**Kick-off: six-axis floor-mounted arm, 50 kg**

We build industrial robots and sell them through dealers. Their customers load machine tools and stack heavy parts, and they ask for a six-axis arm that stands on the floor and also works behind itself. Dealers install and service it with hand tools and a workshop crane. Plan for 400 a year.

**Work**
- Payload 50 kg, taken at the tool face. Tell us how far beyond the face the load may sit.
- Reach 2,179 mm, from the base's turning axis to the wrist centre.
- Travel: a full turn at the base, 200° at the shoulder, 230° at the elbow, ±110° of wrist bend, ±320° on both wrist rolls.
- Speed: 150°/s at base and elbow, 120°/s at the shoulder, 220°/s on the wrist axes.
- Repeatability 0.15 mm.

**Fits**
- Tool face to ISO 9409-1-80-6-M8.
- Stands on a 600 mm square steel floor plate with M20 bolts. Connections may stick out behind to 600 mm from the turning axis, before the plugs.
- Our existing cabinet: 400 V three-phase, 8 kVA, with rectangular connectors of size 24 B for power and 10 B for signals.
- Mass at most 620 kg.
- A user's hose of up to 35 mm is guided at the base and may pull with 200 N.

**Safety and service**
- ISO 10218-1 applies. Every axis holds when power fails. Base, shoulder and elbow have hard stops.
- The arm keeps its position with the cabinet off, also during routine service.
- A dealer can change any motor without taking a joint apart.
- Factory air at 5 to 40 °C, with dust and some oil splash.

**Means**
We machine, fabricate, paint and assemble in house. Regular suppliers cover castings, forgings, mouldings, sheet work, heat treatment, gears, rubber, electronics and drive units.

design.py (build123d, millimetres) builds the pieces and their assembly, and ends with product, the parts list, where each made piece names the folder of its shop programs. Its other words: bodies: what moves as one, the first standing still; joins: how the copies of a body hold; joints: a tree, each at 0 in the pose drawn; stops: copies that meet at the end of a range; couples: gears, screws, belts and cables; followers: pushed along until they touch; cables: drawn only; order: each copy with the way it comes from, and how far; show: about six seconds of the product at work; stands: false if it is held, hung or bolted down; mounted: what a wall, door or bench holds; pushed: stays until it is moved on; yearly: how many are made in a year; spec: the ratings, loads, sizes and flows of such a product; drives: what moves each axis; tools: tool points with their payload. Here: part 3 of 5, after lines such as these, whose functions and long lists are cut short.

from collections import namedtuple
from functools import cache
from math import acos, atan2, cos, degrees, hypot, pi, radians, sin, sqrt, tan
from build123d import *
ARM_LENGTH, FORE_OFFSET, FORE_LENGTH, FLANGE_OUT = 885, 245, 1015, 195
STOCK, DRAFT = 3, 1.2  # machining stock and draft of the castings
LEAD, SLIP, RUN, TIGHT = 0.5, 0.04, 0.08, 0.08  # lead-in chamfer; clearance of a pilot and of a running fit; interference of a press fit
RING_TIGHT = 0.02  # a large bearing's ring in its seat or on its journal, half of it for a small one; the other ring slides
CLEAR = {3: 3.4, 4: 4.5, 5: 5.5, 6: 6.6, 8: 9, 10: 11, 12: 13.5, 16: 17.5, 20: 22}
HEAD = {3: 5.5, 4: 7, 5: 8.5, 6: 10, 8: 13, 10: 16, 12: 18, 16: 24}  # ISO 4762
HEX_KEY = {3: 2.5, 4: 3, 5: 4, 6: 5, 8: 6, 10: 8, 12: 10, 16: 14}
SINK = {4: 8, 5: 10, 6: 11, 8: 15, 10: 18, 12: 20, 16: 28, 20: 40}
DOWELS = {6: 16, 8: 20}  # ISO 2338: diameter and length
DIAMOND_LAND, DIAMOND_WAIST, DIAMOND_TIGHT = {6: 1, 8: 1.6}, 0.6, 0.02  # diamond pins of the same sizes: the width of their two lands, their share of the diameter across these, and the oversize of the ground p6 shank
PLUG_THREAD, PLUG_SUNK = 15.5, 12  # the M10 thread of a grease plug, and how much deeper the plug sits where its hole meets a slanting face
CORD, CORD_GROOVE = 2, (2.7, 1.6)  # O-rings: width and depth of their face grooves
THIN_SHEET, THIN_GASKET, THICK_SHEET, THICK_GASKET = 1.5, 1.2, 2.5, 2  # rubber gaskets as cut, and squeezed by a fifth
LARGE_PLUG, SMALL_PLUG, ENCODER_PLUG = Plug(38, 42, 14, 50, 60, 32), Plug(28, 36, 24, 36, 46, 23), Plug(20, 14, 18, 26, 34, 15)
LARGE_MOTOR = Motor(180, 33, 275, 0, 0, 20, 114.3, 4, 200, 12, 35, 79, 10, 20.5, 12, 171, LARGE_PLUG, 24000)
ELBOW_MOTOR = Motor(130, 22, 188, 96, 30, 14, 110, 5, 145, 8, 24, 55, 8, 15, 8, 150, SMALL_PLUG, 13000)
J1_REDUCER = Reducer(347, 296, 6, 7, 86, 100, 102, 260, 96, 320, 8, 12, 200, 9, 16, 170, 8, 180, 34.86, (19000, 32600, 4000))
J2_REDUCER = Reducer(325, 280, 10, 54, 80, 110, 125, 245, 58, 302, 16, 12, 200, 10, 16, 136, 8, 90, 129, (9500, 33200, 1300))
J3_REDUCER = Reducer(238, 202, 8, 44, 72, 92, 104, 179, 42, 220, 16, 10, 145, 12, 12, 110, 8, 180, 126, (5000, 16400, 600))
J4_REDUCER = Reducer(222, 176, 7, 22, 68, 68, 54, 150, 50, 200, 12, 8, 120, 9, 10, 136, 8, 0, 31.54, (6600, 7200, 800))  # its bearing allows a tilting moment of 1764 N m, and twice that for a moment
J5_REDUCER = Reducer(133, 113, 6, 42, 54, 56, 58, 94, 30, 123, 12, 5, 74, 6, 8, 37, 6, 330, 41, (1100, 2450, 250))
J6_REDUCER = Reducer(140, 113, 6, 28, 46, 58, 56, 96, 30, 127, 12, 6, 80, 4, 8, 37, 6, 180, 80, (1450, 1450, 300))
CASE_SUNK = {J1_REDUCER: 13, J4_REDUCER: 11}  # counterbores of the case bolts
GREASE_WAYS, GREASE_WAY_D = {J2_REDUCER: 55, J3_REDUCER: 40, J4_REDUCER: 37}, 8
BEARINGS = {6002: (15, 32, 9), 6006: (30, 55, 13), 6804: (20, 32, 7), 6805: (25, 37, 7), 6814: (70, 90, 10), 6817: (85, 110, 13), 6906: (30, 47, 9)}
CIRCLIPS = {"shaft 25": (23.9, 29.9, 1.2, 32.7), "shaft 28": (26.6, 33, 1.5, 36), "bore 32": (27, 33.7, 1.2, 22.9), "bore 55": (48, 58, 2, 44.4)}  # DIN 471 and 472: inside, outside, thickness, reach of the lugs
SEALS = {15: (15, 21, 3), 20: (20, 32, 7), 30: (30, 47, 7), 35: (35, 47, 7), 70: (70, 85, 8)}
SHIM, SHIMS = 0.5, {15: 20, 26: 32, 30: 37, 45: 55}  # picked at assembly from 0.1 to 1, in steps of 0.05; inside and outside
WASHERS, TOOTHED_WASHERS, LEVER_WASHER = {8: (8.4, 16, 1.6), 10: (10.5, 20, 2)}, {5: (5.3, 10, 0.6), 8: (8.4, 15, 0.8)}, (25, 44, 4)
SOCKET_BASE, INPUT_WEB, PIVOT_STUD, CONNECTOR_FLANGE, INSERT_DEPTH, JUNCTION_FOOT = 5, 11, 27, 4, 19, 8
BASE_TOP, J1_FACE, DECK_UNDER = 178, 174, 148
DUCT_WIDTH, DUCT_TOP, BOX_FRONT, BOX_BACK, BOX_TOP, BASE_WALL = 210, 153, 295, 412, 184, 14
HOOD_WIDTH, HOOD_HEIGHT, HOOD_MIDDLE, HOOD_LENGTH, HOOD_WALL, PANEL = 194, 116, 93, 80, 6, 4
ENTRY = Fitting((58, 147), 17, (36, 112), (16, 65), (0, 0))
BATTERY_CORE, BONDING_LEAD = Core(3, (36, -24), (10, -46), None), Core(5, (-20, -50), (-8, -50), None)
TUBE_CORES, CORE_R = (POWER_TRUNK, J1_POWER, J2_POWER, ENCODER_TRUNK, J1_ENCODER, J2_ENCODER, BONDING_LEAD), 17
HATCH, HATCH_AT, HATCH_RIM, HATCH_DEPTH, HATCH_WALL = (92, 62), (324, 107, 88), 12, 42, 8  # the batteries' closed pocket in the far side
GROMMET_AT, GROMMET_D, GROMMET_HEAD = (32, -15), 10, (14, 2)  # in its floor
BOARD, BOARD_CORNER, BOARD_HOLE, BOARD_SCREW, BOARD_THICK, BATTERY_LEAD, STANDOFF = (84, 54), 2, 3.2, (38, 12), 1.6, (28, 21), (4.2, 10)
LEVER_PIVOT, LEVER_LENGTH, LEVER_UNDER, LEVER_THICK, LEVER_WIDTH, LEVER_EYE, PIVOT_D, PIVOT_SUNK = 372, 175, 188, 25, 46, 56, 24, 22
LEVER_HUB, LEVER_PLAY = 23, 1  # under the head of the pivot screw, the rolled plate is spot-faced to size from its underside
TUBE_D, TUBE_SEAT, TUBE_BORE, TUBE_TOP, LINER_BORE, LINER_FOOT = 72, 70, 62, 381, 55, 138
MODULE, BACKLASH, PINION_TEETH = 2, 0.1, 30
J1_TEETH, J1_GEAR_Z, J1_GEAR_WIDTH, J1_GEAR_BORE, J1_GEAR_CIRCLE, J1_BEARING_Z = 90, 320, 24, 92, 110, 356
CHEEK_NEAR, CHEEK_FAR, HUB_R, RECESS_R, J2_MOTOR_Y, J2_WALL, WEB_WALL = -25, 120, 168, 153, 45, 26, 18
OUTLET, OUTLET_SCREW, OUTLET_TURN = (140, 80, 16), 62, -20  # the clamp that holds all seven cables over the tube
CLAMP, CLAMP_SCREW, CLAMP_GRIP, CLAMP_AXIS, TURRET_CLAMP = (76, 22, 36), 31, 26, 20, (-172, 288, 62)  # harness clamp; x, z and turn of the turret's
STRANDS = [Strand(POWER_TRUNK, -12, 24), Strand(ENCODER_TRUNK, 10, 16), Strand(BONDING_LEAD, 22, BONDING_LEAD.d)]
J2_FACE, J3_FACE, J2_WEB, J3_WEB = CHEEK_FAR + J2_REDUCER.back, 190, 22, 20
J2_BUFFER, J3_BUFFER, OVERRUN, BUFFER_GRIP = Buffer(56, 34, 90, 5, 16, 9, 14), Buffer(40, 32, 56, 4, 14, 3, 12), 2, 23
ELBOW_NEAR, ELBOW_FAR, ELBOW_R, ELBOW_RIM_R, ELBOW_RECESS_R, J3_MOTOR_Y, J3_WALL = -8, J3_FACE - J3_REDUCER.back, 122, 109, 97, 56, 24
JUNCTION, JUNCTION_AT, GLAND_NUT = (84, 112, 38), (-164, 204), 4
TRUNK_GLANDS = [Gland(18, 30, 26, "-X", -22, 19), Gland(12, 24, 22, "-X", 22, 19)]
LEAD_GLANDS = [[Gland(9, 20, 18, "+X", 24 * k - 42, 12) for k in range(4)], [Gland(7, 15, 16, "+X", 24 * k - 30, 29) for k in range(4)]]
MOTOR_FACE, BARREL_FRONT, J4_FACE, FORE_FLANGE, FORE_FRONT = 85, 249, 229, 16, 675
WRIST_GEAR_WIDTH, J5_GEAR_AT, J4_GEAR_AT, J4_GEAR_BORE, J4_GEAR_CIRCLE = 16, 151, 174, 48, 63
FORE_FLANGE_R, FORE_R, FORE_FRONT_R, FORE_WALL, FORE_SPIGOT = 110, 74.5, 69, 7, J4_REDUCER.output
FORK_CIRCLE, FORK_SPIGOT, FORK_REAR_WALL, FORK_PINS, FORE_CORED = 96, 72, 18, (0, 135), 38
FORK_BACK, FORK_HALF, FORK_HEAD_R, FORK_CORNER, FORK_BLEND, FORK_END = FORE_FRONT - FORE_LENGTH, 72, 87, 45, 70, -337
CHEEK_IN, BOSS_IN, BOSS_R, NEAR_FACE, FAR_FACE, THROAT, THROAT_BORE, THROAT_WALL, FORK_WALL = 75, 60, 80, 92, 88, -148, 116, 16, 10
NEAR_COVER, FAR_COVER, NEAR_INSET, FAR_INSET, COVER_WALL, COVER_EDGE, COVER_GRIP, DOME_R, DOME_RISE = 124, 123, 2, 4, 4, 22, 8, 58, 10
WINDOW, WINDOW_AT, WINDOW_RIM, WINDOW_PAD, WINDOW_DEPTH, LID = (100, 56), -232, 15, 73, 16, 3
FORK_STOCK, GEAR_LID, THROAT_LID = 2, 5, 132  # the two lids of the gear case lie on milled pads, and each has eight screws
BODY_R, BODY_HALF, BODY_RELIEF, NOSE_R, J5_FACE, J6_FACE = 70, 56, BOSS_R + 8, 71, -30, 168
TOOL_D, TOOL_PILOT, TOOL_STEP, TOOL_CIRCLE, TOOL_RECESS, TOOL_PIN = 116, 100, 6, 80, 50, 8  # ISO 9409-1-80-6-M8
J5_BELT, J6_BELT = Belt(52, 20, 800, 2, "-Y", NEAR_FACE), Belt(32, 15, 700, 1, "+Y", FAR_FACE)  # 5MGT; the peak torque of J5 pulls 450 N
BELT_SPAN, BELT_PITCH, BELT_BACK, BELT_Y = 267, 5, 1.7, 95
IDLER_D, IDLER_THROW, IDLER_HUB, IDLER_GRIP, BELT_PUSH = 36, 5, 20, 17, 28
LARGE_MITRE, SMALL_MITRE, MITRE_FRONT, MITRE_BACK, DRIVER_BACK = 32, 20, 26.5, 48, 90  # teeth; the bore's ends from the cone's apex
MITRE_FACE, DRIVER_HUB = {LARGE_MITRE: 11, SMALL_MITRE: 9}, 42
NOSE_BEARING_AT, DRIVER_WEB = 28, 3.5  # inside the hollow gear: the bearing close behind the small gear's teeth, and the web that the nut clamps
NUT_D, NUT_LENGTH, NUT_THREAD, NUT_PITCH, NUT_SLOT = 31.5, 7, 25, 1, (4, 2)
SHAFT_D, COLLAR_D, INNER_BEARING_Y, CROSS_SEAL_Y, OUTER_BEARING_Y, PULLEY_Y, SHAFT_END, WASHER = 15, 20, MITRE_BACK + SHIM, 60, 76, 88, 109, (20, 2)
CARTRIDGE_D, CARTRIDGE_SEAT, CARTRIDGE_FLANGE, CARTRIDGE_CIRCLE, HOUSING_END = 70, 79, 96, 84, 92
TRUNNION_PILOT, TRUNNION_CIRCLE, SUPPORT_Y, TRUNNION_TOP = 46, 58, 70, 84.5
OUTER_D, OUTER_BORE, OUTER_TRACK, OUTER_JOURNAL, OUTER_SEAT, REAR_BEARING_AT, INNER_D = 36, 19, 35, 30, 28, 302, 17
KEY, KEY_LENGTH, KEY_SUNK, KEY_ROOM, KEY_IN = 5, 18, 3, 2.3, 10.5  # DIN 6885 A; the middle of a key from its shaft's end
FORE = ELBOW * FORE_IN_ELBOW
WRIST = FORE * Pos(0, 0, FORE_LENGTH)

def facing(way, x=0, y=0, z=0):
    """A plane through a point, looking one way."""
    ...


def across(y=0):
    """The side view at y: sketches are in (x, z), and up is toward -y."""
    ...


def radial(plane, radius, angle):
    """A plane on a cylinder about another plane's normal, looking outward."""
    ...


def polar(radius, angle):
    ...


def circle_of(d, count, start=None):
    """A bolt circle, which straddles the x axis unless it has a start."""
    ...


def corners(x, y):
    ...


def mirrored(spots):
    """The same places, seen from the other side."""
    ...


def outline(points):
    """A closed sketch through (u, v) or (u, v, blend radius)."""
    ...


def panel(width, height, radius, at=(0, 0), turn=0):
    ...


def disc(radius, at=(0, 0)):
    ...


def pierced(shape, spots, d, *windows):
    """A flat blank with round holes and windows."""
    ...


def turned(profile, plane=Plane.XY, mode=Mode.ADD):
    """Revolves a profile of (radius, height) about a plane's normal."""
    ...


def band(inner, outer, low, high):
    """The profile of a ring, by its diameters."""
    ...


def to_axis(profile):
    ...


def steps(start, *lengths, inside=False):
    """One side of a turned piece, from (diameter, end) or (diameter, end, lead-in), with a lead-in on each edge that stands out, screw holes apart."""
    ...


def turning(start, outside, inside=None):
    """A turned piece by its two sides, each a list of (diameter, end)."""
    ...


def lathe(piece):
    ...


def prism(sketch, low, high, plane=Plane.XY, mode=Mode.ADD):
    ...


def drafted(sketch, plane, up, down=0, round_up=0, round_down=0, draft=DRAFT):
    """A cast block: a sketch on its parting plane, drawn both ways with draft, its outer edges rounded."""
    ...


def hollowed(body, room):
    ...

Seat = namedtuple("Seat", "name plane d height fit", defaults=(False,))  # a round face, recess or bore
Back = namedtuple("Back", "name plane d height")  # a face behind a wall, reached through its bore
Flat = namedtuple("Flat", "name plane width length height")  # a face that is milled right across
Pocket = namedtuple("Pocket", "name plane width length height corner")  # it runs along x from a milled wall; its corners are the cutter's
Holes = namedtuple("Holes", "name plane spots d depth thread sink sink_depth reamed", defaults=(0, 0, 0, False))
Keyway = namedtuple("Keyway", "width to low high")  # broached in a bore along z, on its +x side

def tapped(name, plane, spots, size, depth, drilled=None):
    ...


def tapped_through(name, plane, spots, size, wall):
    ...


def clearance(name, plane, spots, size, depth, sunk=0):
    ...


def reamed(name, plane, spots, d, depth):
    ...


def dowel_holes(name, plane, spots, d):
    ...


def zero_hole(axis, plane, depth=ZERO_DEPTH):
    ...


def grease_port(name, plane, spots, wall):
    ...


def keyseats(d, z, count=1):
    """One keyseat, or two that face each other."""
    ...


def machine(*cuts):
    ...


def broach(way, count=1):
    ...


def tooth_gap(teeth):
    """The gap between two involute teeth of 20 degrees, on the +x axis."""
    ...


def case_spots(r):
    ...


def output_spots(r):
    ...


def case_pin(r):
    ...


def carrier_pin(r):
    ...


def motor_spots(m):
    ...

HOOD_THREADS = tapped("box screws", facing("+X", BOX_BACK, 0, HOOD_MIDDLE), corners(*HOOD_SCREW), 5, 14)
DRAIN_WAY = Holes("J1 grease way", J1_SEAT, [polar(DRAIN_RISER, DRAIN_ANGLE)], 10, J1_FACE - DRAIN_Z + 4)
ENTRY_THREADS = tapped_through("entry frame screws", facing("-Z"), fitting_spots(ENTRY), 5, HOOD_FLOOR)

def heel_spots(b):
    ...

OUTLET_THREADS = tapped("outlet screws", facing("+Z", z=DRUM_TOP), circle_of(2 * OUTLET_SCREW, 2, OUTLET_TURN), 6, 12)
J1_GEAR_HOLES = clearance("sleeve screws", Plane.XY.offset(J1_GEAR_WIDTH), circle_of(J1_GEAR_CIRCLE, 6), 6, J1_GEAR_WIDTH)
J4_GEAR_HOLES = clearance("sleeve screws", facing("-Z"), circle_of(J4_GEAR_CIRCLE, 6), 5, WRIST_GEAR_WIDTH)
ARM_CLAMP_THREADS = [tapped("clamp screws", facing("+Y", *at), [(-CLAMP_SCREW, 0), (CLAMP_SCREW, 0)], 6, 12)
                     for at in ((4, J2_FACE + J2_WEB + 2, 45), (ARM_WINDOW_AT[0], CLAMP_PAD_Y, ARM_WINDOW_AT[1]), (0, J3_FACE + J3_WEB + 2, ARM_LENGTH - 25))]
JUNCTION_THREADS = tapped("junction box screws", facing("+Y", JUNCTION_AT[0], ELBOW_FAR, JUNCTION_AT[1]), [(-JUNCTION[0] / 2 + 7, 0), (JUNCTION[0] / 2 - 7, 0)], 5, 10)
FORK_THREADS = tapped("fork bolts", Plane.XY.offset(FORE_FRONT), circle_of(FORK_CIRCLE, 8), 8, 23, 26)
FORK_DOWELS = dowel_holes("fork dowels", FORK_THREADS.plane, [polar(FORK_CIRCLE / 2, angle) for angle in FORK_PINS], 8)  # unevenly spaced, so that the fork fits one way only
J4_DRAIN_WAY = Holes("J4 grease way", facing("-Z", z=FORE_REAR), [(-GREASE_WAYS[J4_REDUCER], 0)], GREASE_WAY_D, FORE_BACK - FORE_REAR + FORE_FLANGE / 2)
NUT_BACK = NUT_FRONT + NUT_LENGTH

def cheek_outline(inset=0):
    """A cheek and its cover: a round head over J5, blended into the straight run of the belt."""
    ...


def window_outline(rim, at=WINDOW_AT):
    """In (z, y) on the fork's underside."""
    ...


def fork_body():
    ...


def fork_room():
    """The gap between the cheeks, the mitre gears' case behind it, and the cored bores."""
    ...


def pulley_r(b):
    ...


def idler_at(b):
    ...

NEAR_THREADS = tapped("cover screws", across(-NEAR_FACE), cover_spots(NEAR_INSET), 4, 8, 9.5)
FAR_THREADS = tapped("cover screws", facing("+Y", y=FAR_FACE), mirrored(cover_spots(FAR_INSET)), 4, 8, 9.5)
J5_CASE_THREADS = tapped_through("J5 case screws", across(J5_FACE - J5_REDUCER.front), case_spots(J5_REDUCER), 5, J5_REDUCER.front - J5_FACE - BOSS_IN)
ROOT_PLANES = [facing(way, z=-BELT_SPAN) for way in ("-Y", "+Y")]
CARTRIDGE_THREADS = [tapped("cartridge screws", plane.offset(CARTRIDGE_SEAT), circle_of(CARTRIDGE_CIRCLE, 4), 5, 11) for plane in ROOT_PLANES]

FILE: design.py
IDLER_THREADS = {b: tapped("idler screw", facing(b.way, idler_at(b)[0], 0, idler_at(b)[1]).offset(b.face), [(0, 0)], 6, 15) for b in (J5_BELT, J6_BELT)}
FORK_HOLES = clearance("forearm bolts", facing("-Z", z=FORK_BACK), FORK_THREADS.spots, 8, FORK_REAR_WALL + 2)
THROAT_THREADS = tapped("throat cover screws", Plane.XY.offset(THROAT), corners(59, 27) + corners(36, 54), 4, 10.5, 12)
WINDOW_THREADS = tapped("window cover screws", facing("-X", -WINDOW_PAD, 0, WINDOW_AT),
                        [*corners(WINDOW[0] / 2 - 10, WINDOW[1] / 2 + 7), *[p for s in (1, -1) for p in ((0, s * (WINDOW[1] / 2 + 7)), (s * (WINDOW[0] / 2 + 7), 0))]], 4, 10.5, 12)
FORK_CUTS = [
    Flat("near face", facing("-Y", 0, -NEAR_FACE, FORK_END / 2 + 40), 2 * FORK_HEAD_R + 10, 2 * FORK_HEAD_R + 10 - FORK_END, 3),
    Seat("J5 case seat", J5_CASE_THREADS.plane, J5_REDUCER.d + 2, NEAR_FACE + J5_FACE - J5_REDUCER.front),
    Seat("J5 case pilot", across(1 - BOSS_IN), J5_REDUCER.pilot, J5_REDUCER.front - J5_FACE - BOSS_IN + 1, True),
    Flat("far face", facing("+Y", 0, FAR_FACE, FORK_END / 2 + 40), 2 * FORK_HEAD_R + 10, 2 * FORK_HEAD_R + 10 - FORK_END, 3),
    Seat("support bearing seat", facing("+Y", y=SUPPORT_Y), BEARINGS[6814][1] - RING_TIGHT, FAR_FACE - SUPPORT_Y, True),
    Seat("seal seat", facing("+Y", y=BOSS_IN - 1), SEALS[70][1], SUPPORT_Y - BOSS_IN + 1, True),
    *[Seat("cartridge seat", plane.offset(CARTRIDGE_SEAT), CARTRIDGE_FLANGE + 2, NEAR_FACE - CARTRIDGE_SEAT) for plane in ROOT_PLANES],
    *[Seat("cartridge bore", plane.offset(BOSS_IN - 1), CARTRIDGE_D, CARTRIDGE_SEAT - BOSS_IN + 1, True) for plane in ROOT_PLANES],
    Seat("rear face", FORK_HOLES.plane, 2 * FORE_FRONT_R + 6, 3),
    Seat("forearm pilot", FORK_HOLES.plane.offset(-FORK_REAR_WALL - 3), FORK_SPIGOT, FORK_REAR_WALL + 3, True),
    Back("seat of the forearm bolts", FORK_HOLES.plane.offset(-FORK_REAR_WALL), FORK_CIRCLE + WASHERS[8][1] + 2, 6),
    Flat("window pad", WINDOW_THREADS.plane, WINDOW[0] + 3 * WINDOW_RIM, WINDOW[1] + 3 * WINDOW_RIM, FORK_STOCK + 1),
    *[Pocket("throat pad", facing(way, z=THROAT).offset(-1), THROAT_LID + 16, 17, FORK_HALF + 2, 8) for way in ("-X", "+X")],
    NEAR_THREADS, FAR_THREADS, J5_CASE_THREADS, *CARTRIDGE_THREADS, *IDLER_THREADS.values(), FORK_HOLES,
    reamed("J5 case dowel", J5_CASE_THREADS.plane, case_pin(J5_REDUCER), J5_REDUCER.pin, J5_REDUCER.front - J5_FACE - BOSS_IN + 1),
    dowel_holes("forearm dowels", FORK_HOLES.plane, mirrored(FORK_DOWELS.spots), FORK_DOWELS.d),
]
FORK_JIG_HOLES = [THROAT_THREADS, WINDOW_THREADS, zero_hole(5, facing("+X", FORK_HEAD_R - 1, (CHEEK_IN + FAR_FACE) / 2))]


def make_wrist_fork():
    with BuildPart() as fork:
        add(hollowed(fork_body(), fork_room()))
        machine(*FORK_CUTS, *FORK_JIG_HOLES)
    return fork.part


LID_HOLES = {name: clearance("lid screws", Plane.XY.offset(GEAR_LID), holes.spots, 4, GEAR_LID) for name, holes in (("Throat", THROAT_THREADS), ("Window", WINDOW_THREADS))}


def throat_cover_blank():
    return panel(THROAT_LID, THROAT_LID, 30)


def make_throat_cover():
    with BuildPart() as cover:
        prism(throat_cover_blank(), 0, GEAR_LID)
        machine(LID_HOLES["Throat"])
    return cover.part


def throat_gasket_blank():
    return pierced(throat_cover_blank(), THROAT_THREADS.spots, CLEAR[4], disc(THROAT_BORE / 2))


def make_throat_gasket():
    with BuildPart() as gasket:
        prism(throat_gasket_blank(), 0, THICK_SHEET)
    return gasket.part


def window_cover_blank():
    return window_outline(WINDOW_RIM, 0)


def make_window_cover():
    """Behind it the mitre gears are greased, and their backlash and tooth contact are checked while the shims are picked."""
    with BuildPart() as cover:
        prism(window_cover_blank(), 0, GEAR_LID)
        machine(LID_HOLES["Window"])
    return cover.part


def window_gasket_blank():
    return pierced(window_cover_blank(), WINDOW_THREADS.spots, CLEAR[4], window_outline(0, 0))


def make_window_gasket():
    with BuildPart() as gasket:
        prism(window_gasket_blank(), 0, THICK_SHEET)
    return gasket.part


# The belt covers are drawn with their joint face on z = 0 and their crown up; the far one lies turned end for end.
Cover = namedtuple("Cover", "inset height draft spots")
NEAR = Cover(NEAR_INSET, NEAR_COVER - NEAR_FACE - THIN_GASKET, 3, tuple(NEAR_THREADS.spots))
FAR = Cover(FAR_INSET, FAR_COVER - FAR_FACE - THIN_GASKET, 6, tuple(mirrored(FAR_THREADS.spots)))


def dome(radius, low, rise):
    with BuildPart() as cap:
        with BuildSketch(Plane.XZ):
            with BuildLine():
                crown = RadiusArc((0, low + rise), (radius, low), (radius ** 2 + rise ** 2) / (2 * rise))
                Polyline(crown @ 1, (radius - 1, low - 2), (0, low - 2), crown @ 0)
            make_face()
        revolve(axis=Axis.Z)
    return cap.part


COVER_RIM = Plane.XY.offset(-2)


@cache
def cover_room(c):
    with BuildPart() as room:
        add(drafted(cheek_outline(c.inset + COVER_WALL), COVER_RIM, c.height + 2 - COVER_WALL, 0, COVER_EDGE - COVER_WALL, draft=c.draft))
        if c is NEAR:
            add(dome(DOME_R - 1, c.height - COVER_WALL, DOME_RISE))
        for spot in c.spots:
            turned(to_axis([(7, -2), (8.5, c.height)]), facing("+Z", *spot), Mode.SUBTRACT)
    return room.part


@cache
def cover_body(c):
    with BuildPart() as body:
        add(drafted(cheek_outline(c.inset), COVER_RIM, c.height + 2, 0, COVER_EDGE, draft=c.draft))
        if c is NEAR:
            add(dome(DOME_R, c.height, DOME_RISE))
    return body.part


def cover_cuts(c):
    return [Flat("joint face", facing("-Z", 0, FORK_END / 2 + 40), 2 * FORK_HEAD_R + 10, 2 * FORK_HEAD_R + 10 - FORK_END, 3),
            clearance("cover screws", Plane.XY.offset(c.height), c.spots, 4, c.height, c.height - COVER_GRIP)]


def cover_of(c):
    with BuildPart() as cover:
        add(hollowed(cover_body(c), cover_room(c)))
        machine(*cover_cuts(c))
    return cover.part


def make_near_cover():
    return cover_of(NEAR)


def make_far_cover():
    return cover_of(FAR)


def gasket_blank(c):
    return pierced(cheek_outline(c.inset), c.spots, CLEAR[4], cheek_outline(c.inset + 14))


def make_near_gasket():
    with BuildPart() as gasket:
        prism(gasket_blank(NEAR), 0, THIN_SHEET)
    return gasket.part


def make_far_gasket():
    with BuildPart() as gasket:
        prism(gasket_blank(FAR), 0, THIN_SHEET)
    return gasket.part


# Three cross shafts, each in two bearings between a lip and a shimmed circlip, with a lip seal between the bearings that keeps the grease from the belt.
# The seal runs on a hardened and plunge-ground collar. A shim behind each mitre gear sets its cone on the apex. z runs out from that apex
BEARING_END = OUTER_BEARING_Y + BEARINGS[6002][2]
CROSS_SHAFT = turning(MITRE_FRONT + 0.5, [(SHAFT_D, INNER_BEARING_Y + BEARINGS[6002][2]), (COLLAR_D, OUTER_BEARING_Y), (SHAFT_D, SHAFT_END - 0.5)])
MITRE_KEY, PULLEY_KEY = MITRE_FRONT + 0.5 + KEY_IN, SHAFT_END - 0.5 - KEY_IN
CROSS_KEYSEATS = {b: keyseats(SHAFT_D, MITRE_KEY, b.keys) + keyseats(SHAFT_D, PULLEY_KEY, b.keys) for b in (J5_BELT, J6_BELT)}
CROSS_THREADS = [tapped("end screw", plane, [(0, 0)], 5, 12) for plane in (facing("-Z", z=MITRE_FRONT + 0.5), facing("+Z", z=SHAFT_END - 0.5))]
HOUSING_BORE = [(29, INNER_BEARING_Y), (BEARINGS[6002][1], HOUSING_END)]
HOUSING_GROOVE = band(30, CIRCLIPS["bore 32"][1], BEARING_END + SHIM, BEARING_END + SHIM + CIRCLIPS["bore 32"][2] + 0.1)
CARTRIDGE = turning(INNER_BEARING_Y - 3, [(46, BOSS_IN - 2), (CARTRIDGE_D - SLIP, CARTRIDGE_SEAT), (CARTRIDGE_FLANGE, CARTRIDGE_SEAT + 6), (42, HOUSING_END)], HOUSING_BORE)
CARTRIDGE_HOLES = clearance("flange screws", Plane.XY.offset(CARTRIDGE_SEAT + 6), CARTRIDGE_THREADS[0].spots, 5, 6)
TRUNNION = turning(INNER_BEARING_Y - 3, [(TRUNNION_PILOT - SLIP, BODY_HALF), (BEARINGS[6814][0], SUPPORT_Y + BEARINGS[6814][2] + 0.5), (75, TRUNNION_TOP), (42, HOUSING_END)], HOUSING_BORE)
TRUNNION_HOLES = clearance("body screws", Plane.XY.offset(TRUNNION_TOP), circle_of(TRUNNION_CIRCLE, 6), 5, TRUNNION_TOP - BODY_HALF)


def cross_shaft_for(b):
    with BuildPart() as shaft:
        lathe(CROSS_SHAFT)
        machine(*CROSS_KEYSEATS[b], *CROSS_THREADS)
    return shaft.part


def make_cross_shaft():
    return cross_shaft_for(J6_BELT)


def make_j5_cross_shaft():
    """It carries 2.3 times the motor's torque, so each of its hubs has two keys."""
    return cross_shaft_for(J5_BELT)


def make_bearing_cartridge():
    with BuildPart() as cartridge:
        lathe(CARTRIDGE)
        turned(HOUSING_GROOVE, mode=Mode.SUBTRACT)
        machine(CARTRIDGE_HOLES)
    return cartridge.part


def make_trunnion():
    """It carries the wrist body in the far cheek, and the J6 drive along the J5 axis. It is centred by its pilot, and slides in its bearing."""
    with BuildPart() as trunnion:
        lathe(TRUNNION)
        turned(HOUSING_GROOVE, mode=Mode.SUBTRACT)
        machine(TRUNNION_HOLES)
    return trunnion.part


NOSE_END = J6_FACE - J6_REDUCER.back
NOSE_BOSSES = tapped("threads for the user's hose clips", across(-NOSE_R - 2), [(x, 96) for x in (-22, 22)], 5, 10)


@cache
def wrist_body_body():
    side, stock = BODY_HALF + 2, BODY_HALF + 2.5
    with BuildPart() as body:
        turned(to_axis([(50, 5), (NOSE_R, 45, 40), (NOSE_R, NOSE_END + 2), (1, NOSE_END + 4)]))
        for way in ("-Y", "+Y"):
            turned(to_axis([(BODY_RELIEF - 2.5, side), (BODY_RELIEF - 1.5, 90)]), facing(way), Mode.SUBTRACT)
        turned(to_axis([(BODY_R - 1.5, -stock), (BODY_R, 0), (BODY_R - 1.5, stock)]), facing("+Y"))
        for spot in NOSE_BOSSES.spots:
            add(drafted(disc(7.5, spot), NOSE_BOSSES.plane.offset(-12), 12, 0, 1, draft=3))
    return body.part

@cache
def wrist_body_room():
    """The mitre gears' case, the way for the J6 reducer and the pocket of the J5 reducer"""
    pilot, pocket = J6_REDUCER.pilot / 2 - STOCK, J5_REDUCER.pilot / 2 - 0.5
    with BuildPart() as room:
        turned(to_axis([(BODY_R - 12, J5_FACE + 16, 6), (BODY_R - 12, BODY_HALF - 14, 6), (TRUNNION_PILOT / 2 - STOCK, BODY_HALF - 14), (TRUNNION_PILOT / 2 - STOCK, 80)]), facing("+Y"))
        turned(to_axis([(25, 5, 5), (25, 70), (pilot - 4, 70, 18), (pilot - 4, NOSE_END - 11), (pilot, NOSE_END - 11), (pilot, NOSE_END + 10)]))
        turned(to_axis([(pocket, -J5_FACE + 5), (pocket, 80)]), facing("-Y"))
    return room.part


J5_CARRIER_THREADS = tapped_through("J5 carrier bolts", across(J5_FACE), output_spots(J5_REDUCER), 8, 16)
TRUNNION_THREADS = tapped_through("trunnion screws", facing("+Y", y=BODY_HALF), TRUNNION_HOLES.spots, 5, 14)
J6_CASE_THREADS = tapped("J6 case screws", Plane.XY.offset(NOSE_END), case_spots(J6_REDUCER), 6, 14)
# Grease goes in through the wall behind the J5 reducer, reaches that and the gear case by a cross hole, and leaves at the top
BODY_PORTS = [grease_port("grease inlet", radial(across(J5_FACE + 8), BODY_R, -30), [(0, 0)], BODY_R - 6), grease_port("grease outlet", facing("+X", BODY_R, 14, 0), [(0, 0)], 14)]
BODY_JIG_HOLES = [*BODY_PORTS, NOSE_BOSSES, zero_hole(5, facing("+X", BODY_R - 1, BODY_HALF - 7)), zero_hole(6, facing("+X", NOSE_R, 0, NOSE_END - 16))]
WRIST_BODY_CUTS = [
    *[Seat("side", facing(way).offset(BODY_HALF), 2 * BODY_RELIEF, 20) for way in ("-Y", "+Y")],
    Seat("reducer pocket", across(J5_FACE - 3), J5_REDUCER.pilot + 4, BODY_HALF + J5_FACE - 3),
    Seat("J5 carrier pilot", across(J5_FACE), J5_REDUCER.output, 3, True),
    Seat("trunnion pilot", facing("+Y", y=BODY_HALF - 15), TRUNNION_PILOT, 15, True),
    Seat("nose face", J6_CASE_THREADS.plane, 2 * NOSE_R + 6, 5),
    Seat("J6 case pilot", J6_CASE_THREADS.plane.offset(-14), J6_REDUCER.pilot, 14, True),
    J5_CARRIER_THREADS, TRUNNION_THREADS, J6_CASE_THREADS, Holes("grease way", J5_CARRIER_THREADS.plane, [(0, 0)], 14, 17),
    dowel_holes("J5 carrier dowel", J5_CARRIER_THREADS.plane, [(-u, v) for u, v in carrier_pin(J5_REDUCER)], J5_REDUCER.pin),
    dowel_holes("J6 case dowel", J6_CASE_THREADS.plane, case_pin(J6_REDUCER), J6_REDUCER.pin),
]


def make_wrist_body():
    with BuildPart() as body:
        add(hollowed(wrist_body_body(), wrist_body_room()))
        machine(*WRIST_BODY_CUTS, *BODY_JIG_HOLES)
    return body.part


TOOL_FLANGE = turning(J6_FACE - 4, [(TOOL_D, FLANGE_OUT - TOOL_STEP), (TOOL_PILOT - SLIP, FLANGE_OUT)], [(J6_REDUCER.output, J6_FACE), (0, FLANGE_OUT - 10), (TOOL_RECESS, FLANGE_OUT)])
TOOL_FACE = Plane.XY.offset(FLANGE_OUT)
TOOL_FLANGE_CUTS = [  # ISO 9409-1-80-6-M8
    clearance("output bolts", TOOL_FACE, output_spots(J6_REDUCER), 8, FLANGE_OUT - J6_FACE, 10),
    tapped("tool screws", TOOL_FACE, circle_of(TOOL_CIRCLE, 6), 8, 14),
    reamed("tool pin", TOOL_FACE, [(TOOL_CIRCLE / 2, 0)], TOOL_PIN, 10),
    reamed("carrier dowel", TOOL_FACE, carrier_pin(J6_REDUCER), J6_REDUCER.pin, FLANGE_OUT - J6_FACE + 1),
]
FLANGE_ZERO = zero_hole(6, facing("+X", TOOL_D / 2, 0, J6_FACE + 8))


def make_tool_flange():
    """Its web closes the J6 reducer."""
    with BuildPart() as flange:
        lathe(TOOL_FLANGE)
        machine(*TOOL_FLANGE_CUTS, FLANGE_ZERO)
    return flange.part


# ================================================================ bought units: servo motors
def ring_bore(pilot):
    """The O-ring that lies in a face groove round a pilot."""
    return round(pilot) + 1


def ring_groove(pilot, plane):
    turned(band(ring_bore(pilot), ring_bore(pilot) + 2 * CORD_GROOVE[0], -CORD_GROOVE[1], 0), plane, Mode.SUBTRACT)


def motor_section(side, notch):
    with BuildSketch() as sketch:
        Rectangle(side, side)
        with Locations(*corners(side / 2, side / 2)):
            RectangleRounded(2 * notch, 2 * notch, notch / 2.5, mode=Mode.SUBTRACT)
        chamfer(sketch.vertices().filter_by(lambda v: max(abs(v.X), abs(v.Y)) > side / 2 - 0.01), notch / 7)
    return sketch.sketch


def sockets(m):
    """Where the power plug and the encoder plug sit."""
    encoder = facing("+X", m.cap / 2, 0, -m.length - m.cap_length / 2) if m.cap else facing("+X", m.side / 2, 0, -m.length + 16)
    return [(facing("+X", m.side / 2, 0, -m.power_at), m.plug), (encoder, ENCODER_PLUG)]


Room = namedtuple("Room", "d rear front")


def motor_rooms(m):
    """The rooms of the encoder, the brake and the magnet drum"""
    back, split, wall = -m.length - m.cap_length + 5, -m.length + (6 if m.cap else 42), -round(0.62 * m.length)
    return Room(m.side // 2, back, split), Room(round(0.7 * m.side), split, wall - 8), Room(round(0.55 * m.side), wall, -m.flange - 6)


def shaft_thread(m):
    return tapped("shaft screw", Plane.XY.offset(m.shaft_length), [(0, 0)], m.tap, 3 * m.tap)


def make_motor_case(m):
    """Housing, stator and bearings."""
    with BuildPart() as case:
        prism(motor_section(m.side, m.notch), -m.length, -m.flange)
        prism(pierced(panel(m.side, m.side, m.side / 7), motor_spots(m), CLEAR[m.screw]), -m.flange, 0)
        lathe(turning(-1, [(m.pilot - SLIP, m.pilot_length)]))
        if m.cap:
            with BuildSketch(Plane.XY.offset(-m.length)) as cap:
                Rectangle(m.cap, m.cap)
                chamfer(cap.vertices(), m.cap / 6)
            extrude(amount=-m.cap_length)
        for plane, plug in sockets(m):
            prism(panel(plug.socket, plug.socket, plug.socket / 10), -1, SOCKET_BASE, plane)
            turned(band(0, plug.thread, SOCKET_BASE, plug.socket_height - 4), plane)
        for room in motor_rooms(m):
            turned(band(0, *room), mode=Mode.SUBTRACT)
        turned(band(0, m.shaft + RUN, motor_rooms(m)[1].rear, m.pilot_length), mode=Mode.SUBTRACT)
        ring_groove(m.pilot, Plane.XY)
    return case.part


def make_motor_rotor(m):
    """Shaft with its key, magnet drum, brake disc and the encoder's stub."""
    encoder, brake, drum = motor_rooms(m)
    with BuildPart() as rotor:
        lathe(turning(encoder.rear + 3, [(10, brake.rear + 1), (brake.d - 8, brake.rear + 5), (m.shaft, drum.rear + RUN), (drum.d - 1.5, drum.front - RUN), (m.shaft, m.shaft_length)]))
        prism(panel(m.shaft_length - m.pilot_length - 13, m.key, m.key / 2 - 0.1, ((m.shaft_length + m.pilot_length - 1) / 2, 0)), m.shaft / 2 - 3, m.key_top, facing("+X"))
        machine(shaft_thread(m))
    return rotor.part


def make_motor_brake(m):
    room = motor_rooms(m)[1]
    with BuildPart() as brake:
        turned(band(m.shaft + 4, room.d, room.rear + 5.3, room.front))
    return brake.part


def make_motor_encoder(m):
    room = motor_rooms(m)[0]
    with BuildPart() as encoder:
        turned(band(10.4, room.d, room.rear, room.front - 6))
    return encoder.part


@cache
def make_plug(p):
    """A keyed angle plug, drawn on to its socket by a coupling ring."""
    with BuildPart() as plug:
        with BuildLine(Plane.XZ):
            bend = JernArc((0, p.socket_height), (0, 1), p.bend, -90)
            Line(bend @ 1, (p.bend + p.leg, p.socket_height + p.bend))
        with BuildSketch(Plane.XY.offset(p.socket_height)):
            Circle(p.d / 2)
        sweep()
        lathe(turning(SOCKET_BASE, [(p.socket, p.socket_height)], [(p.thread, p.socket_height - 3), (0, p.socket_height)]))
    return plug.part


# ================================================================ bought units: reducers. Insides
def rib_of(r):
    """Where the input part's bearings lie in the carrier."""
    return -round(0.55 * r.length), -round(0.3 * r.length)


def race_of(r):
    """The axis bearing between case and carrier: its diameter and its two ends."""
    return (r.output + r.pilot) / 2, max(8 - r.rear, 2 - r.length), -8 - r.nose


def journal_of(r, end):
    low, high = rib_of(r)
    return [(r.bore - RUN, low), (r.bore + 12, high), (r.bore - RUN, end)]


def input_of(r, start, tail, inside=None):
    return turning(start, [*tail, *journal_of(r, -6)], inside)


def coaxial_input(r, m, motor_at):
    """An input gear that is keyed on the motor's shaft, drawn on to its end by a screw, and comes out with the motor."""
    end = motor_at + m.shaft_length
    return turning(motor_at + m.pilot_length + 3, [(r.bore - RUN, -6)], [(m.shaft, end), (CLEAR[m.tap], end + INPUT_WEB), (SINK[m.tap] + 1, -6)])


J1_SLEEVE_FACE, J4_SLEEVE_FACE = J1_FACE - J1_GEAR_Z, J4_FACE - J4_GEAR_AT - WRIST_GEAR_WIDTH
SLEEVE_THREADS = {J1_REDUCER: tapped("gear screws", facing("-Z", z=J1_SLEEVE_FACE), J1_GEAR_HOLES.spots, 6, 13.5, 14),
                  J4_REDUCER: tapped("gear screws", facing("+Z", z=J4_SLEEVE_FACE), J4_GEAR_HOLES.spots, 5, 11, 12)}
J5_INPUT_END, J6_INPUT_END = -J5_FACE - SHAFT_END + 0.5, MITRE_FRONT + 0.5 - J6_FACE
INPUT_THREADS = {**SLEEVE_THREADS, **{r: tapped("end screw", facing("-Z", z=end), [(0, 0)], 5, 12) for r, end in ((J5_REDUCER, J5_INPUT_END), (J6_REDUCER, J6_INPUT_END))}}
COAXIAL = {J2_REDUCER: (LARGE_MOTOR, J2_MOTOR_Y - J2_FACE), J3_REDUCER: (ELBOW_MOTOR, J3_MOTOR_Y - J3_FACE)}
INPUTS = {
    J1_REDUCER: input_of(J1_REDUCER, J1_FACE - J1_BEARING_Z - BEARINGS[6817][2], [(BEARINGS[6817][0] + RING_TIGHT, J1_FACE - J1_BEARING_Z), (J1_GEAR_BORE - SLIP, J1_SLEEVE_FACE), (J1_GEAR_CIRCLE + 14, J1_SLEEVE_FACE + 16)], [(TUBE_D + 4, -6)]),
    **{r: coaxial_input(r, *motor) for r, motor in COAXIAL.items()},
    J4_REDUCER: turning(6 - J4_REDUCER.rear, [*journal_of(J4_REDUCER, J4_SLEEVE_FACE - 14), (J4_GEAR_CIRCLE + 13, J4_SLEEVE_FACE), (J4_GEAR_BORE - SLIP, J4_SLEEVE_FACE + 12)], [(OUTER_JOURNAL + 6, J4_SLEEVE_FACE + 12)]),
    J5_REDUCER: input_of(J5_REDUCER, J5_INPUT_END, [(SHAFT_D, -J5_REDUCER.length)]),
    J6_REDUCER: input_of(J6_REDUCER, J6_INPUT_END, [(SHAFT_D, INNER_BEARING_Y - J6_FACE), (COLLAR_D, -J6_REDUCER.rear - 12), (70, -J6_REDUCER.rear)]),
}


def carrier_holes(r):
    if r is J5_REDUCER:  # bolted through from the input side
        return clearance("carrier bolts", facing("-Z", z=-r.length), mirrored(output_spots(r)), r.out_screw, r.length, r.out_screw)
    return tapped("carrier bolts", Plane.XY, output_spots(r), r.out_screw, 2 * r.out_screw + 2)


def case_dowel(r):
    """In the face of the flange that is bolted down."""
    if r is J5_REDUCER:
        return dowel_holes("dowel", Plane.XY.offset(-r.front), case_pin(r), r.pin)
    return dowel_holes("dowel", facing("-Z", z=-r.back), mirrored(case_pin(r)), r.pin)


def carrier_dowel(r):
    return dowel_holes("dowel", Plane.XY, carrier_pin(r), r.pin)


def case_holes(r):
    return clearance("case bolts", Plane.XY.offset(-r.front), case_spots(r), r.case_screw, r.back - r.front, CASE_SUNK.get(r, 0))


def make_reducer_case(r):
    """The ring of pins, or the circular spline, with the outer races of the axis bearing and its oil seal."""
    pilot, (race, start, end) = r.pilot - SLIP, race_of(r)
    rear = [(pilot, -r.back)] if r.rear > r.back else []
    with BuildPart() as case:
        lathe(turning(-r.rear, [*rear, (r.d, -r.front), (pilot, -r.nose)], [(r.output + SLIP, start - RUN), (race + RUN, end + RUN), (r.output + SLIP, -r.nose)]))
        if r is J4_REDUCER:  # the end wall, with the second bearing of the input sleeve
            turned(band(r.bore, r.output + 2, 6 - r.rear, -r.length - 1))
            machine(Holes("grease way", Plane.XY.offset(-r.length), J4_DRAIN_WAY.spots, GREASE_WAY_D, r.rear - r.length))
        if r is J6_REDUCER:  # the wave generator's cover and the input shaft's bearings
            tail = -r.rear - 18
            turned([(COLLAR_D / 2 + RUN / 2, INNER_BEARING_Y + 1 - J6_FACE), (21, INNER_BEARING_Y + 1 - J6_FACE), (21, tail), (45, tail), (45, -r.rear - 1.5), (pilot / 2 - 2, -r.rear - 1.5), (pilot / 2 - 2, 1 - r.rear),
                    (r.output / 2 + 1, 1 - r.rear), (r.output / 2 + 1, -r.rear), (37, -r.rear), (37, tail + 4), (COLLAR_D / 2 + RUN / 2, tail + 4)])
        machine(case_holes(r), case_dowel(r))
        if r is not J5_REDUCER:
            ring_groove(r.pilot, facing("-Z", z=-r.back))
    return case.part


def make_reducer_carrier(r):
    """The output flange with its cranks and cycloidal discs, or with its flexspline."""
    (low, high), (race, start, end), d = rib_of(r), race_of(r), r.output - SLIP
    seat = [] if r in COAXIAL else [(r.bore, low - RUN), (r.bore + 12 + RUN, high + RUN)]
    with BuildPart() as carrier:
        lathe(turning(-r.length, [(d, start), (race, end), (d, 0)], [*seat, (r.bore, 0)]))
        machine(carrier_holes(r), carrier_dowel(r))
        if r is J1_REDUCER:
            machine(Holes("grease way", Plane.XY, mirrored(DRAIN_WAY.spots), DRAIN_WAY.d, r.length + 1))
        if r in GREASE_WAYS:
            machine(Holes("grease way", Plane.XY, [(GREASE_WAYS[r], 0)], GREASE_WAY_D, r.length + 1))
        if r is J4_REDUCER:  # a ring groove meets the hole in the case's end wall at any angle
            turned(band(2 * GREASE_WAYS[r] - GREASE_WAY_D - 1, 2 * GREASE_WAYS[r] + GREASE_WAY_D + 1, -r.length, 4 - r.length), mode=Mode.SUBTRACT)
        ring_groove(r.seal, Plane.XY)
    return carrier.part


def make_reducer_input(r):
    with BuildPart() as part:
        lathe(INPUTS[r])
        if r in COAXIAL:
            m, at = COAXIAL[r]
            broach(Keyway(m.key, m.key_top + 0.3, at, at + m.shaft_length - 4))
        else:
            machine(INPUT_THREADS[r])
        if r in (J5_REDUCER, J6_REDUCER):
            machine(*keyseats(SHAFT_D, INPUT_THREADS[r].plane.origin.Z + KEY_IN, (J5_BELT if r is J5_REDUCER else J6_BELT).keys))
    return part.part


# ================================================================ bought gears, pulleys and belts
@cache
def make_mitre_gear(teeth, hollow=False, keys=1):
    """The cone's apex is the origin. The hollow one sits on the outer shaft and carries the inner shaft's two bearings: a 6002 on the shaft, and a 6805 on the
    small gear's hub, right behind its teeth. The spiral teeth are drawn straight"""
    pitch_r = MODULE * teeth / 2
    heel = pitch_r * sqrt(2)
    toe = 1 - MITRE_FACE[teeth] / heel

    def cone(share, height):
        return share * (heel + height) / sqrt(2), share * (heel - height) / sqrt(2)
    rim = [cone(toe, -2 * MODULE), cone(toe, MODULE), cone(1, MODULE), cone(1, -2 * MODULE)]
    if hollow:
        web, groove, nose_end = NUT_BACK + DRIVER_WEB, INNER_BEARING_Y - SHIM, NOSE_BEARING_AT + BEARINGS[6805][2] + 2
        bore = steps(rim[0][1], (BEARINGS[6805][1], nose_end), (BEARINGS[6002][1], groove - CIRCLIPS["bore 32"][2] - 0.1, 0), (CIRCLIPS["bore 32"][1], groove), (BEARINGS[6002][1], NUT_BACK, 0),
                     (NUT_THREAD + 0.5, web, 0), (OUTER_JOURNAL + 5, web + 3), (OUTER_JOURNAL, DRIVER_BACK), inside=True)
        hub = [(DRIVER_HUB / 2, rim[-1][1] + 8), (DRIVER_HUB / 2, DRIVER_BACK), *bore[::-1]]
        way = Keyway(KEY, OUTER_JOURNAL / 2 + KEY_ROOM, web + 1, DRIVER_BACK)
    else:
        journal = (BEARINGS[6805][0] + RING_TIGHT / 2) / 2
        hub = [(14, rim[-1][1] + 3), *([(14, NOSE_BEARING_AT), (journal, NOSE_BEARING_AT), (journal, MITRE_BACK - 4), (journal - 1, MITRE_BACK - 3)] if teeth == SMALL_MITRE else [(14, MITRE_BACK - 3)]),
               (COLLAR_D / 2, MITRE_BACK - 3), (COLLAR_D / 2, MITRE_BACK), (SHAFT_D / 2, MITRE_BACK), (SHAFT_D / 2, MITRE_FRONT), (10.5, MITRE_FRONT), (10.5, rim[0][1])]
        way = Keyway(KEY, SHAFT_D / 2 + KEY_ROOM, MITRE_FRONT, MITRE_BACK)
    section = tooth_gap(teeth * sqrt(2)).face().moved(Plane((0, 0, 2 * pitch_r), (1, 0, -1), (1, 0, 1)).location)
    gap = Solid.make_loft([scale(section, share, about=(0, 0, 0)).wire() for share in (toe - 0.08, 1.08)], ruled=True)
    with BuildPart() as gear:
        turned(rim + hub)
        add([gap.moved(Rot(0, 0, 360 * (k + 0.5) / teeth)) for k in range(teeth)], mode=Mode.SUBTRACT)
        broach(way, keys)
    return gear.part


def make_pulley(b):
    low, high, radius = BELT_Y - 0.5, BELT_Y + b.width + 0.5, pulley_r(b)
    with BuildPart() as pulley:
        prism(pierced(disc(radius), circle_of(2 * radius - 1.2, b.teeth), 3.2), low, high)
        turned(band(0, 2 * radius + 6, low - 1, low))
        turned(band(0, 2 * radius + 6, high, high + 1))
        turned(band(0, 28, PULLEY_Y, low))
        turned(to_axis([(SHAFT_D / 2, PULLEY_Y), (SHAFT_D / 2, SHAFT_END), (WASHER[0] / 2 + 1, SHAFT_END), (WASHER[0] / 2 + 1, high + 1)]), mode=Mode.SUBTRACT)
        broach(Keyway(KEY, SHAFT_D / 2 + KEY_ROOM, PULLEY_Y, SHAFT_END), b.keys)
    return pulley.part


def belt_face(belt, radius):
    """One face of a belt: round both pulleys, and pushed in by the roller, which is drawn 0.2 into its back."""
    head, root, roller = Vector(0, 0), Vector(0, -BELT_SPAN), Vector(idler_at(belt)) + (0, IDLER_THROW)
    apart = pulley_r(belt) + BELT_BACK + IDLER_D / 2 - 0.2
    a, b = [(roller - centre).normalized().rotate(Axis.Z, side * degrees(acos(apart / (roller - centre).length))) for centre, side in ((head, 1), (root, -1))]
    with BuildSketch() as face:
        with BuildLine():
            front = ThreePointArc(head - (radius, 0), head + (0, radius), head + a * radius)
            dent = ThreePointArc(*[roller - way * (apart - radius) for way in (a, (a + b).normalized(), b)])
            rear = ThreePointArc(root + b * radius, root - (0, radius), root - (radius, 0))
            for before, after in ((front, dent), (dent, rear), (rear, front)):
                Line(before @ 1, after @ 0)
        make_face()
    return face.sketch


def make_belt(b):
    """Drawn as its back, on the tips of the pulleys' teeth."""
    with BuildPart() as belt:
        prism(pierced(belt_face(b, pulley_r(b) + BELT_BACK), [], 0, belt_face(b, pulley_r(b))), -b.width / 2, b.width / 2)
    return belt.part


def make_idler(b):
    """A hexagon key in its top sets it, and its screw clamps it. The roller runs on ball bearings, but is drawn in one with its eccentric"""
    low, high = BELT_Y - b.face - 1, BELT_Y - b.face + b.width + 1
    with BuildPart() as idler:
        prism(disc(IDLER_HUB / 2, (0, IDLER_THROW)), 0, low)
        prism(disc(IDLER_D / 2, (0, IDLER_THROW)), low, high)
        machine(clearance("screw", Plane.XY.offset(high), [(0, 0)], 6, high, high - IDLER_GRIP))
        hex_socket(5, high, 6, (0, 2 * IDLER_THROW))
    return idler.part


# ================================================================ standard parts
STANDOFF_THREAD = tapped("board screw", Plane.XY.offset(STANDOFF[1]), [(0, 0)], 3, 6, 7)


def hexagon(flats, at=(0, 0)):
    with BuildSketch() as sketch, Locations(at):
        RegularPolygon(flats / 2, 6, major_radius=False)
    return sketch.sketch


def hex_socket(flats, top, depth, at=(0, 0)):
    prism(hexagon(flats, at), top - depth, top, mode=Mode.SUBTRACT)


def make_screw(d, length):
    """ISO 4762"""
    with BuildPart() as screw:
        turned(to_axis([(d / 2 - LEAD, -length), (d / 2, LEAD - length), (d / 2, 0), (HEAD[d] / 2, 0), (HEAD[d] / 2, 0.9 * d), (HEAD[d] / 2 - 0.1 * d, d)]))
        hex_socket(HEX_KEY[d], d, 0.55 * d)
    return screw.part


def make_set_screw(d, length):
    """ISO 4026"""
    with BuildPart() as screw:
        lathe(turning(-length, [(d, 0)]))
        hex_socket(d / 2, 0, 0.4 * length)
    return screw.part


def make_shoulder_screw():
    """ISO 7379, with its origin on the shoulder's foot."""
    top = LEVER_UNDER + LEVER_HUB + LEVER_PLAY - BOX_TOP + PIVOT_SUNK
    with BuildPart() as screw:
        lathe(turning(-PIVOT_STUD, [(20, 0), (PIVOT_D - RUN, top), (36, top + 16)]))
        hex_socket(12, top + 16, 9)
    return screw.part


def make_ring(inside, outside, thickness):
    """A washer, a shim or a lip seal."""
    with BuildPart() as ring:
        turned(band(inside, outside, 0, thickness))
    return ring.part


def make_circlip(size):
    inside, outside, thickness, reach = CIRCLIPS[size]
    small, large = min(inside, reach), max(outside, reach)
    with BuildPart() as clip:
        turned(band(small, large, 0, thickness))
        Box(large, 14, thickness, align=(Align.MIN, Align.CENTER, Align.MIN), mode=Mode.INTERSECT)
        turned(band(inside, outside, 0, thickness))
        broach(Keyway(4, large, 0, thickness))
        with Locations(*[((small + large) / 4 - 0.6, y) for y in (-4.5, 4.5)]):
            Hole(1)
    return clip.part


def make_o_ring(bore):
    with BuildPart() as ring:
        Torus((bore + CORD) / 2, CORD / 2)
    return ring.part


def make_bearing_ring(number, outer):
    """The outer ring is drawn with the two seals and the balls, which run in the inner ring's groove."""
    bore, outside, width = BEARINGS[number]
    groove, inner, lip = (bore + share * (outside - bore) for share in (0.22, 0.32, 0.68))
    with BuildPart() as ring:
        back = (lip if outer else inner) / 2
        turned([*steps(0, (outside if outer else bore, width), inside=not outer), (back, width), (back, 0)])
        if outer:
            turned(band(inner + RUN, lip, 0.3, width - 0.3))
            turned(band(groove + RUN, lip, 0.3 * width + SLIP, 0.7 * width - SLIP))
        else:
            turned(band(groove, lip, 0.3 * width, 0.7 * width), mode=Mode.SUBTRACT)
    return ring.part


def make_dowel(d):
    with BuildPart() as dowel:
        lathe(turning(0, [(d, DOWELS[d])]))
    return dowel.part


def make_diamond_pin(d):
    """Its round shank is pressed in. Its head bears on two lands across x, so that it clocks a part and gives 0.2 each way along x"""
    length, land, waist = DOWELS[d], DIAMOND_LAND[d] / 2, DIAMOND_WAIST * d / 2
    with BuildPart() as pin:
        lathe(turning(0, [(d + DIAMOND_TIGHT, length / 2), (d - RUN, length)]))
        with PolarLocations(0, 2):
            add(extrude(outline([(waist, 0), (land, d / 2), (d, d / 2), (d, -d / 2), (land, -d / 2)]), length, dir=(0, 0, 1), mode=Mode.PRIVATE).moved(Pos(0, 0, length / 2)), mode=Mode.SUBTRACT)
    return pin.part


def make_key():
    with BuildPart() as key:
        with BuildSketch():
            SlotOverall(KEY_LENGTH, KEY)
        extrude(amount=KEY)
    return key.part


def make_standoff():
    with BuildPart() as standoff:
        turned(band(0, STANDOFF[0] + SLIP, 0, STANDOFF[1]))
        machine(STANDOFF_THREAD)
    return standoff.part


def make_battery_grommet():
    with BuildPart() as grommet:
        lathe(turning(-HATCH_WALL, [(GROMMET_D, 0), GROMMET_HEAD], [(BATTERY_CORE.d, GROMMET_HEAD[1])]))
    return grommet.part


def make_buffer(b):
    """Its heel's back is at x = 0. The face spreads the lug's blow over the whole block"""
    end = b.heel + b.length
    with BuildPart() as buffer:
        prism(panel(b.heel, b.width, 1, (b.heel / 2, 0)), 0, b.height)
        prism(panel(b.height, b.width, 3, (b.height / 2, 0)), b.heel, end, facing("+X"))
        prism(panel(b.height - 4, b.width - 4, 3, (b.height / 2, 0)), end, end + b.face, facing("+X"))
        machine(clearance("screws", Plane.XY.offset(b.height), heel_spots(b), 6, b.height, b.height - BUFFER_GRIP))
    return buffer.part


def make_connector(f):
    """A bulkhead housing with its insert"""
    with BuildPart() as connector:
        prism(pierced(panel(*f.size, 4), corners(*f.screw), CLEAR[4]), 0, CONNECTOR_FLANGE)
        prism(panel(f.size[0], f.size[1] - 20, 5), CONNECTOR_FLANGE, f.height)
        prism(panel(f.cutout[0] - 2, f.cutout[1] - 2, 3), -INSERT_DEPTH, 0)
        prism(panel(*f.cutout, 3), 18, f.height, mode=Mode.SUBTRACT)
    return connector.part


def make_flange_gasket(f):
    """Sold with its connector or frame"""
    with BuildPart() as gasket:
        prism(pierced(panel(*f.size, 4), corners(*f.screw), CLEAR[5 if f is ENTRY else 4], panel(*f.cutout, 3)), 0, THIN_SHEET)
    return gasket.part


def make_cable_grommet_frame():
    """Its slit grommets seal and grip the eight cables"""
    grommets = [disc(core.d / 2, core.grommet) for core in (*TUBE_CORES, BATTERY_CORE)]
    with BuildPart() as frame:
        prism(pierced(panel(*ENTRY.size, 4), ENTRY_THREADS.spots, CLEAR[5], *grommets), -ENTRY.height, 0)
    return frame.part


def in_tube(core):
    return (0, 0) if core.angle is None else polar(CORE_R, core.angle)


def make_outlet_clamp():
    """It turns with the turret and grips all seven cables where they leave the tube, so that no twist or pull reaches a plug. Its two halves are drawn as one"""
    with BuildPart() as clamp:
        prism(pierced(panel(*OUTLET[:2], OUTLET[1] / 2 - 1, turn=OUTLET_TURN), OUTLET_THREADS.spots, CLEAR[6], *[disc(core.d / 2, in_tube(core)) for core in TUBE_CORES]), 0, OUTLET[2])
    return clamp.part


def gland_plane(g):
    return facing(g.way, 0, -g.up, g.out).offset(JUNCTION[0] / 2)


def make_junction_box():
    """Splits the two trunks into the leads of the four elbow motors. Its glands are M25 and M20 in front, which also hold the conduits' ends, and M16 and M12 behind"""
    with BuildPart() as box:
        prism(panel(*JUNCTION[:2], 2), 0, JUNCTION[2])
        for g in (*TRUNK_GLANDS, *LEAD_GLANDS[0], *LEAD_GLANDS[1]):
            prism(hexagon(g.flats), 0, GLAND_NUT, gland_plane(g))
            turned([(g.d / 2, GLAND_NUT), (g.flats / 2 - 1, GLAND_NUT), (g.flats / 2 - 1, g.length, 2), (g.d / 2, g.length)], gland_plane(g))
        machine(clearance("screws", Plane.XY.offset(JUNCTION[2]), JUNCTION_THREADS.spots, 5, JUNCTION[2], JUNCTION[2] - JUNCTION_FOOT))
    return box.part


def make_harness_clamp():
    """Its two halves are drawn closed, as one"""
    with BuildPart() as clamp:
        prism(panel(*CLAMP[:2], 3), 0, CLAMP[2])
        machine(clearance("screws", Plane.XY.offset(CLAMP[2]), ARM_CLAMP_THREADS[0].spots, 6, CLAMP[2], CLAMP[2] - CLAMP_GRIP))
        for strand in STRANDS:
            prism(disc(strand.d / 2, (strand.at, CLAMP_AXIS)), -CLAMP[1], CLAMP[1], across(), Mode.SUBTRACT)
    return clamp.part


# ================================================================ where each copy goes, on which body, and in what order
PLACES, BODIES, JOINS = {}, {"frame": []}, []
FLIP = Rot(180, 0, 0)


def xyz(vector):
    return [round(v, 4) + 0 for v in vector]


def lift(z):
    return Pos(0, 0, z)


def spin(angle):
    return Rot(0, 0, angle)


def at_holes(frame, holes, above=0):
    return [frame * holes.plane.location * Pos(*spot, above) for spot in holes.spots]


def move(names, place, travel):
    """A step of the assembly. The copies come in along a place's z axis: from above, or from below if the travel is negative."""
    return {"put": names, "from": xyz(place.z_axis.direction * (1 if travel > 0 else -1)), "travel": abs(travel)}


def put(name, body, places, travel=40):
    places = places if isinstance(places, list) else [places]
    known = PLACES.setdefault(name, [])
    names = [f"{name}-{len(known) + k + 1}" for k in range(len(places))]
    known += places
    BODIES.setdefault(body, []).extend(names)
    return move(names, places[0], travel)


def together(first, *others):
    return {**first, "put": [name for step in (first, *others) for name in step["put"]]}


def joined(step, other, kind="press"):
    JOINS.extend([name, other, kind] for name in step["put"])
    return step


def group(name, place, travel, *steps):
    return [{"group": name, "steps": list(steps)}, move([f"@{name}"], place, travel)]


def screws(body, frame, holes, length, above=0, size=None):
    return put(f"Screw M{size or holes.thread}x{length}", body, at_holes(frame, holes, above), length + 2)


def o_ring(body, pilot, face, travel=20):
    """Into the groove of a face that looks along its z axis."""
    return put(f"O-ring {ring_bore(pilot)}", body, face * lift(CORD / 2 - CORD_GROOVE[1]), travel)


def bearing(number, inner, outer, place, travel, pressed=()):
    rings = [put(f"Bearing {number} inner ring", inner, place, travel), put(f"Bearing {number} outer ring", outer, place)]
    for ring, seat in zip(rings, pressed):
        if seat:
            joined(ring, seat)
    return together(*rings)


def keys(body, frame, seats):
    return [put("Key", body, frame * seat.plane.location, KEY_SUNK + 1) for seat in seats]


def sunk_key(body, seat):
    """It goes into the forearm's mouth along its shaft, and then down into its keyseat."""
    return {"put": keys(body, FORE, [seat])[0]["put"], "path": [xyz(FORE.x_axis.direction * (KEY_SUNK + 1)), xyz(FORE.z_axis.direction * 35)]}


def diamond_pins(body, frame, holes, pressed_in, centre=(0, 0)):
    """Each is turned so that it gives toward the centre, where a pilot or a round dowel locates the part."""
    places = [place * spin(degrees(atan2(v - centre[1], u - centre[0]))) for place, (u, v) in zip(at_holes(frame, holes, -DOWELS[holes.d] / 2), holes.spots)]
    return joined(put("Diamond pin" if holes.d == 6 else "Large diamond pin", body, places, DOWELS[holes.d]), pressed_in)


def dowel_pair(body, frame, holes, pressed_in):
    """A round dowel locates a plate, and a diamond pin clocks it."""
    first, second = holes.spots
    return [joined(put("Dowel", body, at_holes(frame, holes, -DOWELS[holes.d] / 2)[0], DOWELS[holes.d]), pressed_in), diamond_pins(body, frame, holes._replace(spots=[second]), pressed_in, first)]


def lip_seal(bore, body, place, travel, pressed_in):
    return joined(put(f"Lip seal {bore}", body, place, travel), pressed_in)


def shim(bore, body, place, travel):
    return put(f"Shim {bore}", body, place, travel)


def end_screw(body, place):
    return [put("End washer", body, place, 15), put("Screw M5x12", body, place * lift(WASHER[1]), 14)]

def mitre_gear(name, body, place):
    """The gear, and the screw that draws it against its shim."""
    return [put(name, body, place, -25), *end_screw(body, place * lift(MITRE_FRONT) * FLIP)]


def earthed(size, length, places, body="frame"):
    """A screw on a toothed washer, which bites through the paint."""
    return [put(f"Earth washer M{size}", body, places, 10), put(f"Screw M{size}x{length}", body, [place * lift(TOOTHED_WASHERS[size][2]) for place in places], length + 2)]


def washered(body, size, length, places):
    return [put(f"Washer M{size}", body, places, 20), put(f"Screw M{size}x{length}", body, [place * lift(WASHERS[size][2]) for place in places], length + 2)]


def buffers(name, body, frame, s):
    return [step for holes in s.threads for step in (put(name, body, frame * holes.plane.location), screws(body, frame, holes, 35, BUFFER_GRIP))]


def gasket(name, body, face, sheet=THICK_SHEET, gap=THICK_GASKET):
    """Drawn as cut, so that it stands into both faces by what it is squeezed."""
    return put(f"{name} gasket", body, face * lift((gap - sheet) / 2))


def lid(name, holes):
    face = WRIST * holes.plane.location
    return [gasket(name, "forearm", face), put(f"{name} cover", "forearm", face * lift(THICK_GASKET), 20), screws("forearm", WRIST, holes, 16, THICK_GASKET + GEAR_LID)]


def harness_clamp(body, frame, holes):
    return [put("Harness clamp", body, frame * holes.plane.location, 80), screws(body, frame, holes, 35, CLAMP_GRIP)]


def grease_plugs(body, frame, *ports):
    return [put("Grease plug", body, at_holes(frame, port, PLUG_THREAD - port.sink_depth), port.sink_depth) for port in ports]


def meshing(angle, teeth, pinion=PINION_TEETH, tooth_at=0):
    """How far a pinion is turned when it stands at an angle from the x axis of its gear."""
    return angle + 180 + (180 + (angle - tooth_at) * teeth) / pinion


HOOD = HOOD_THREADS.plane.location * lift(THICK_GASKET)
PANEL_PLACE = HOOD * lift(HOOD_LENGTH + THICK_GASKET)
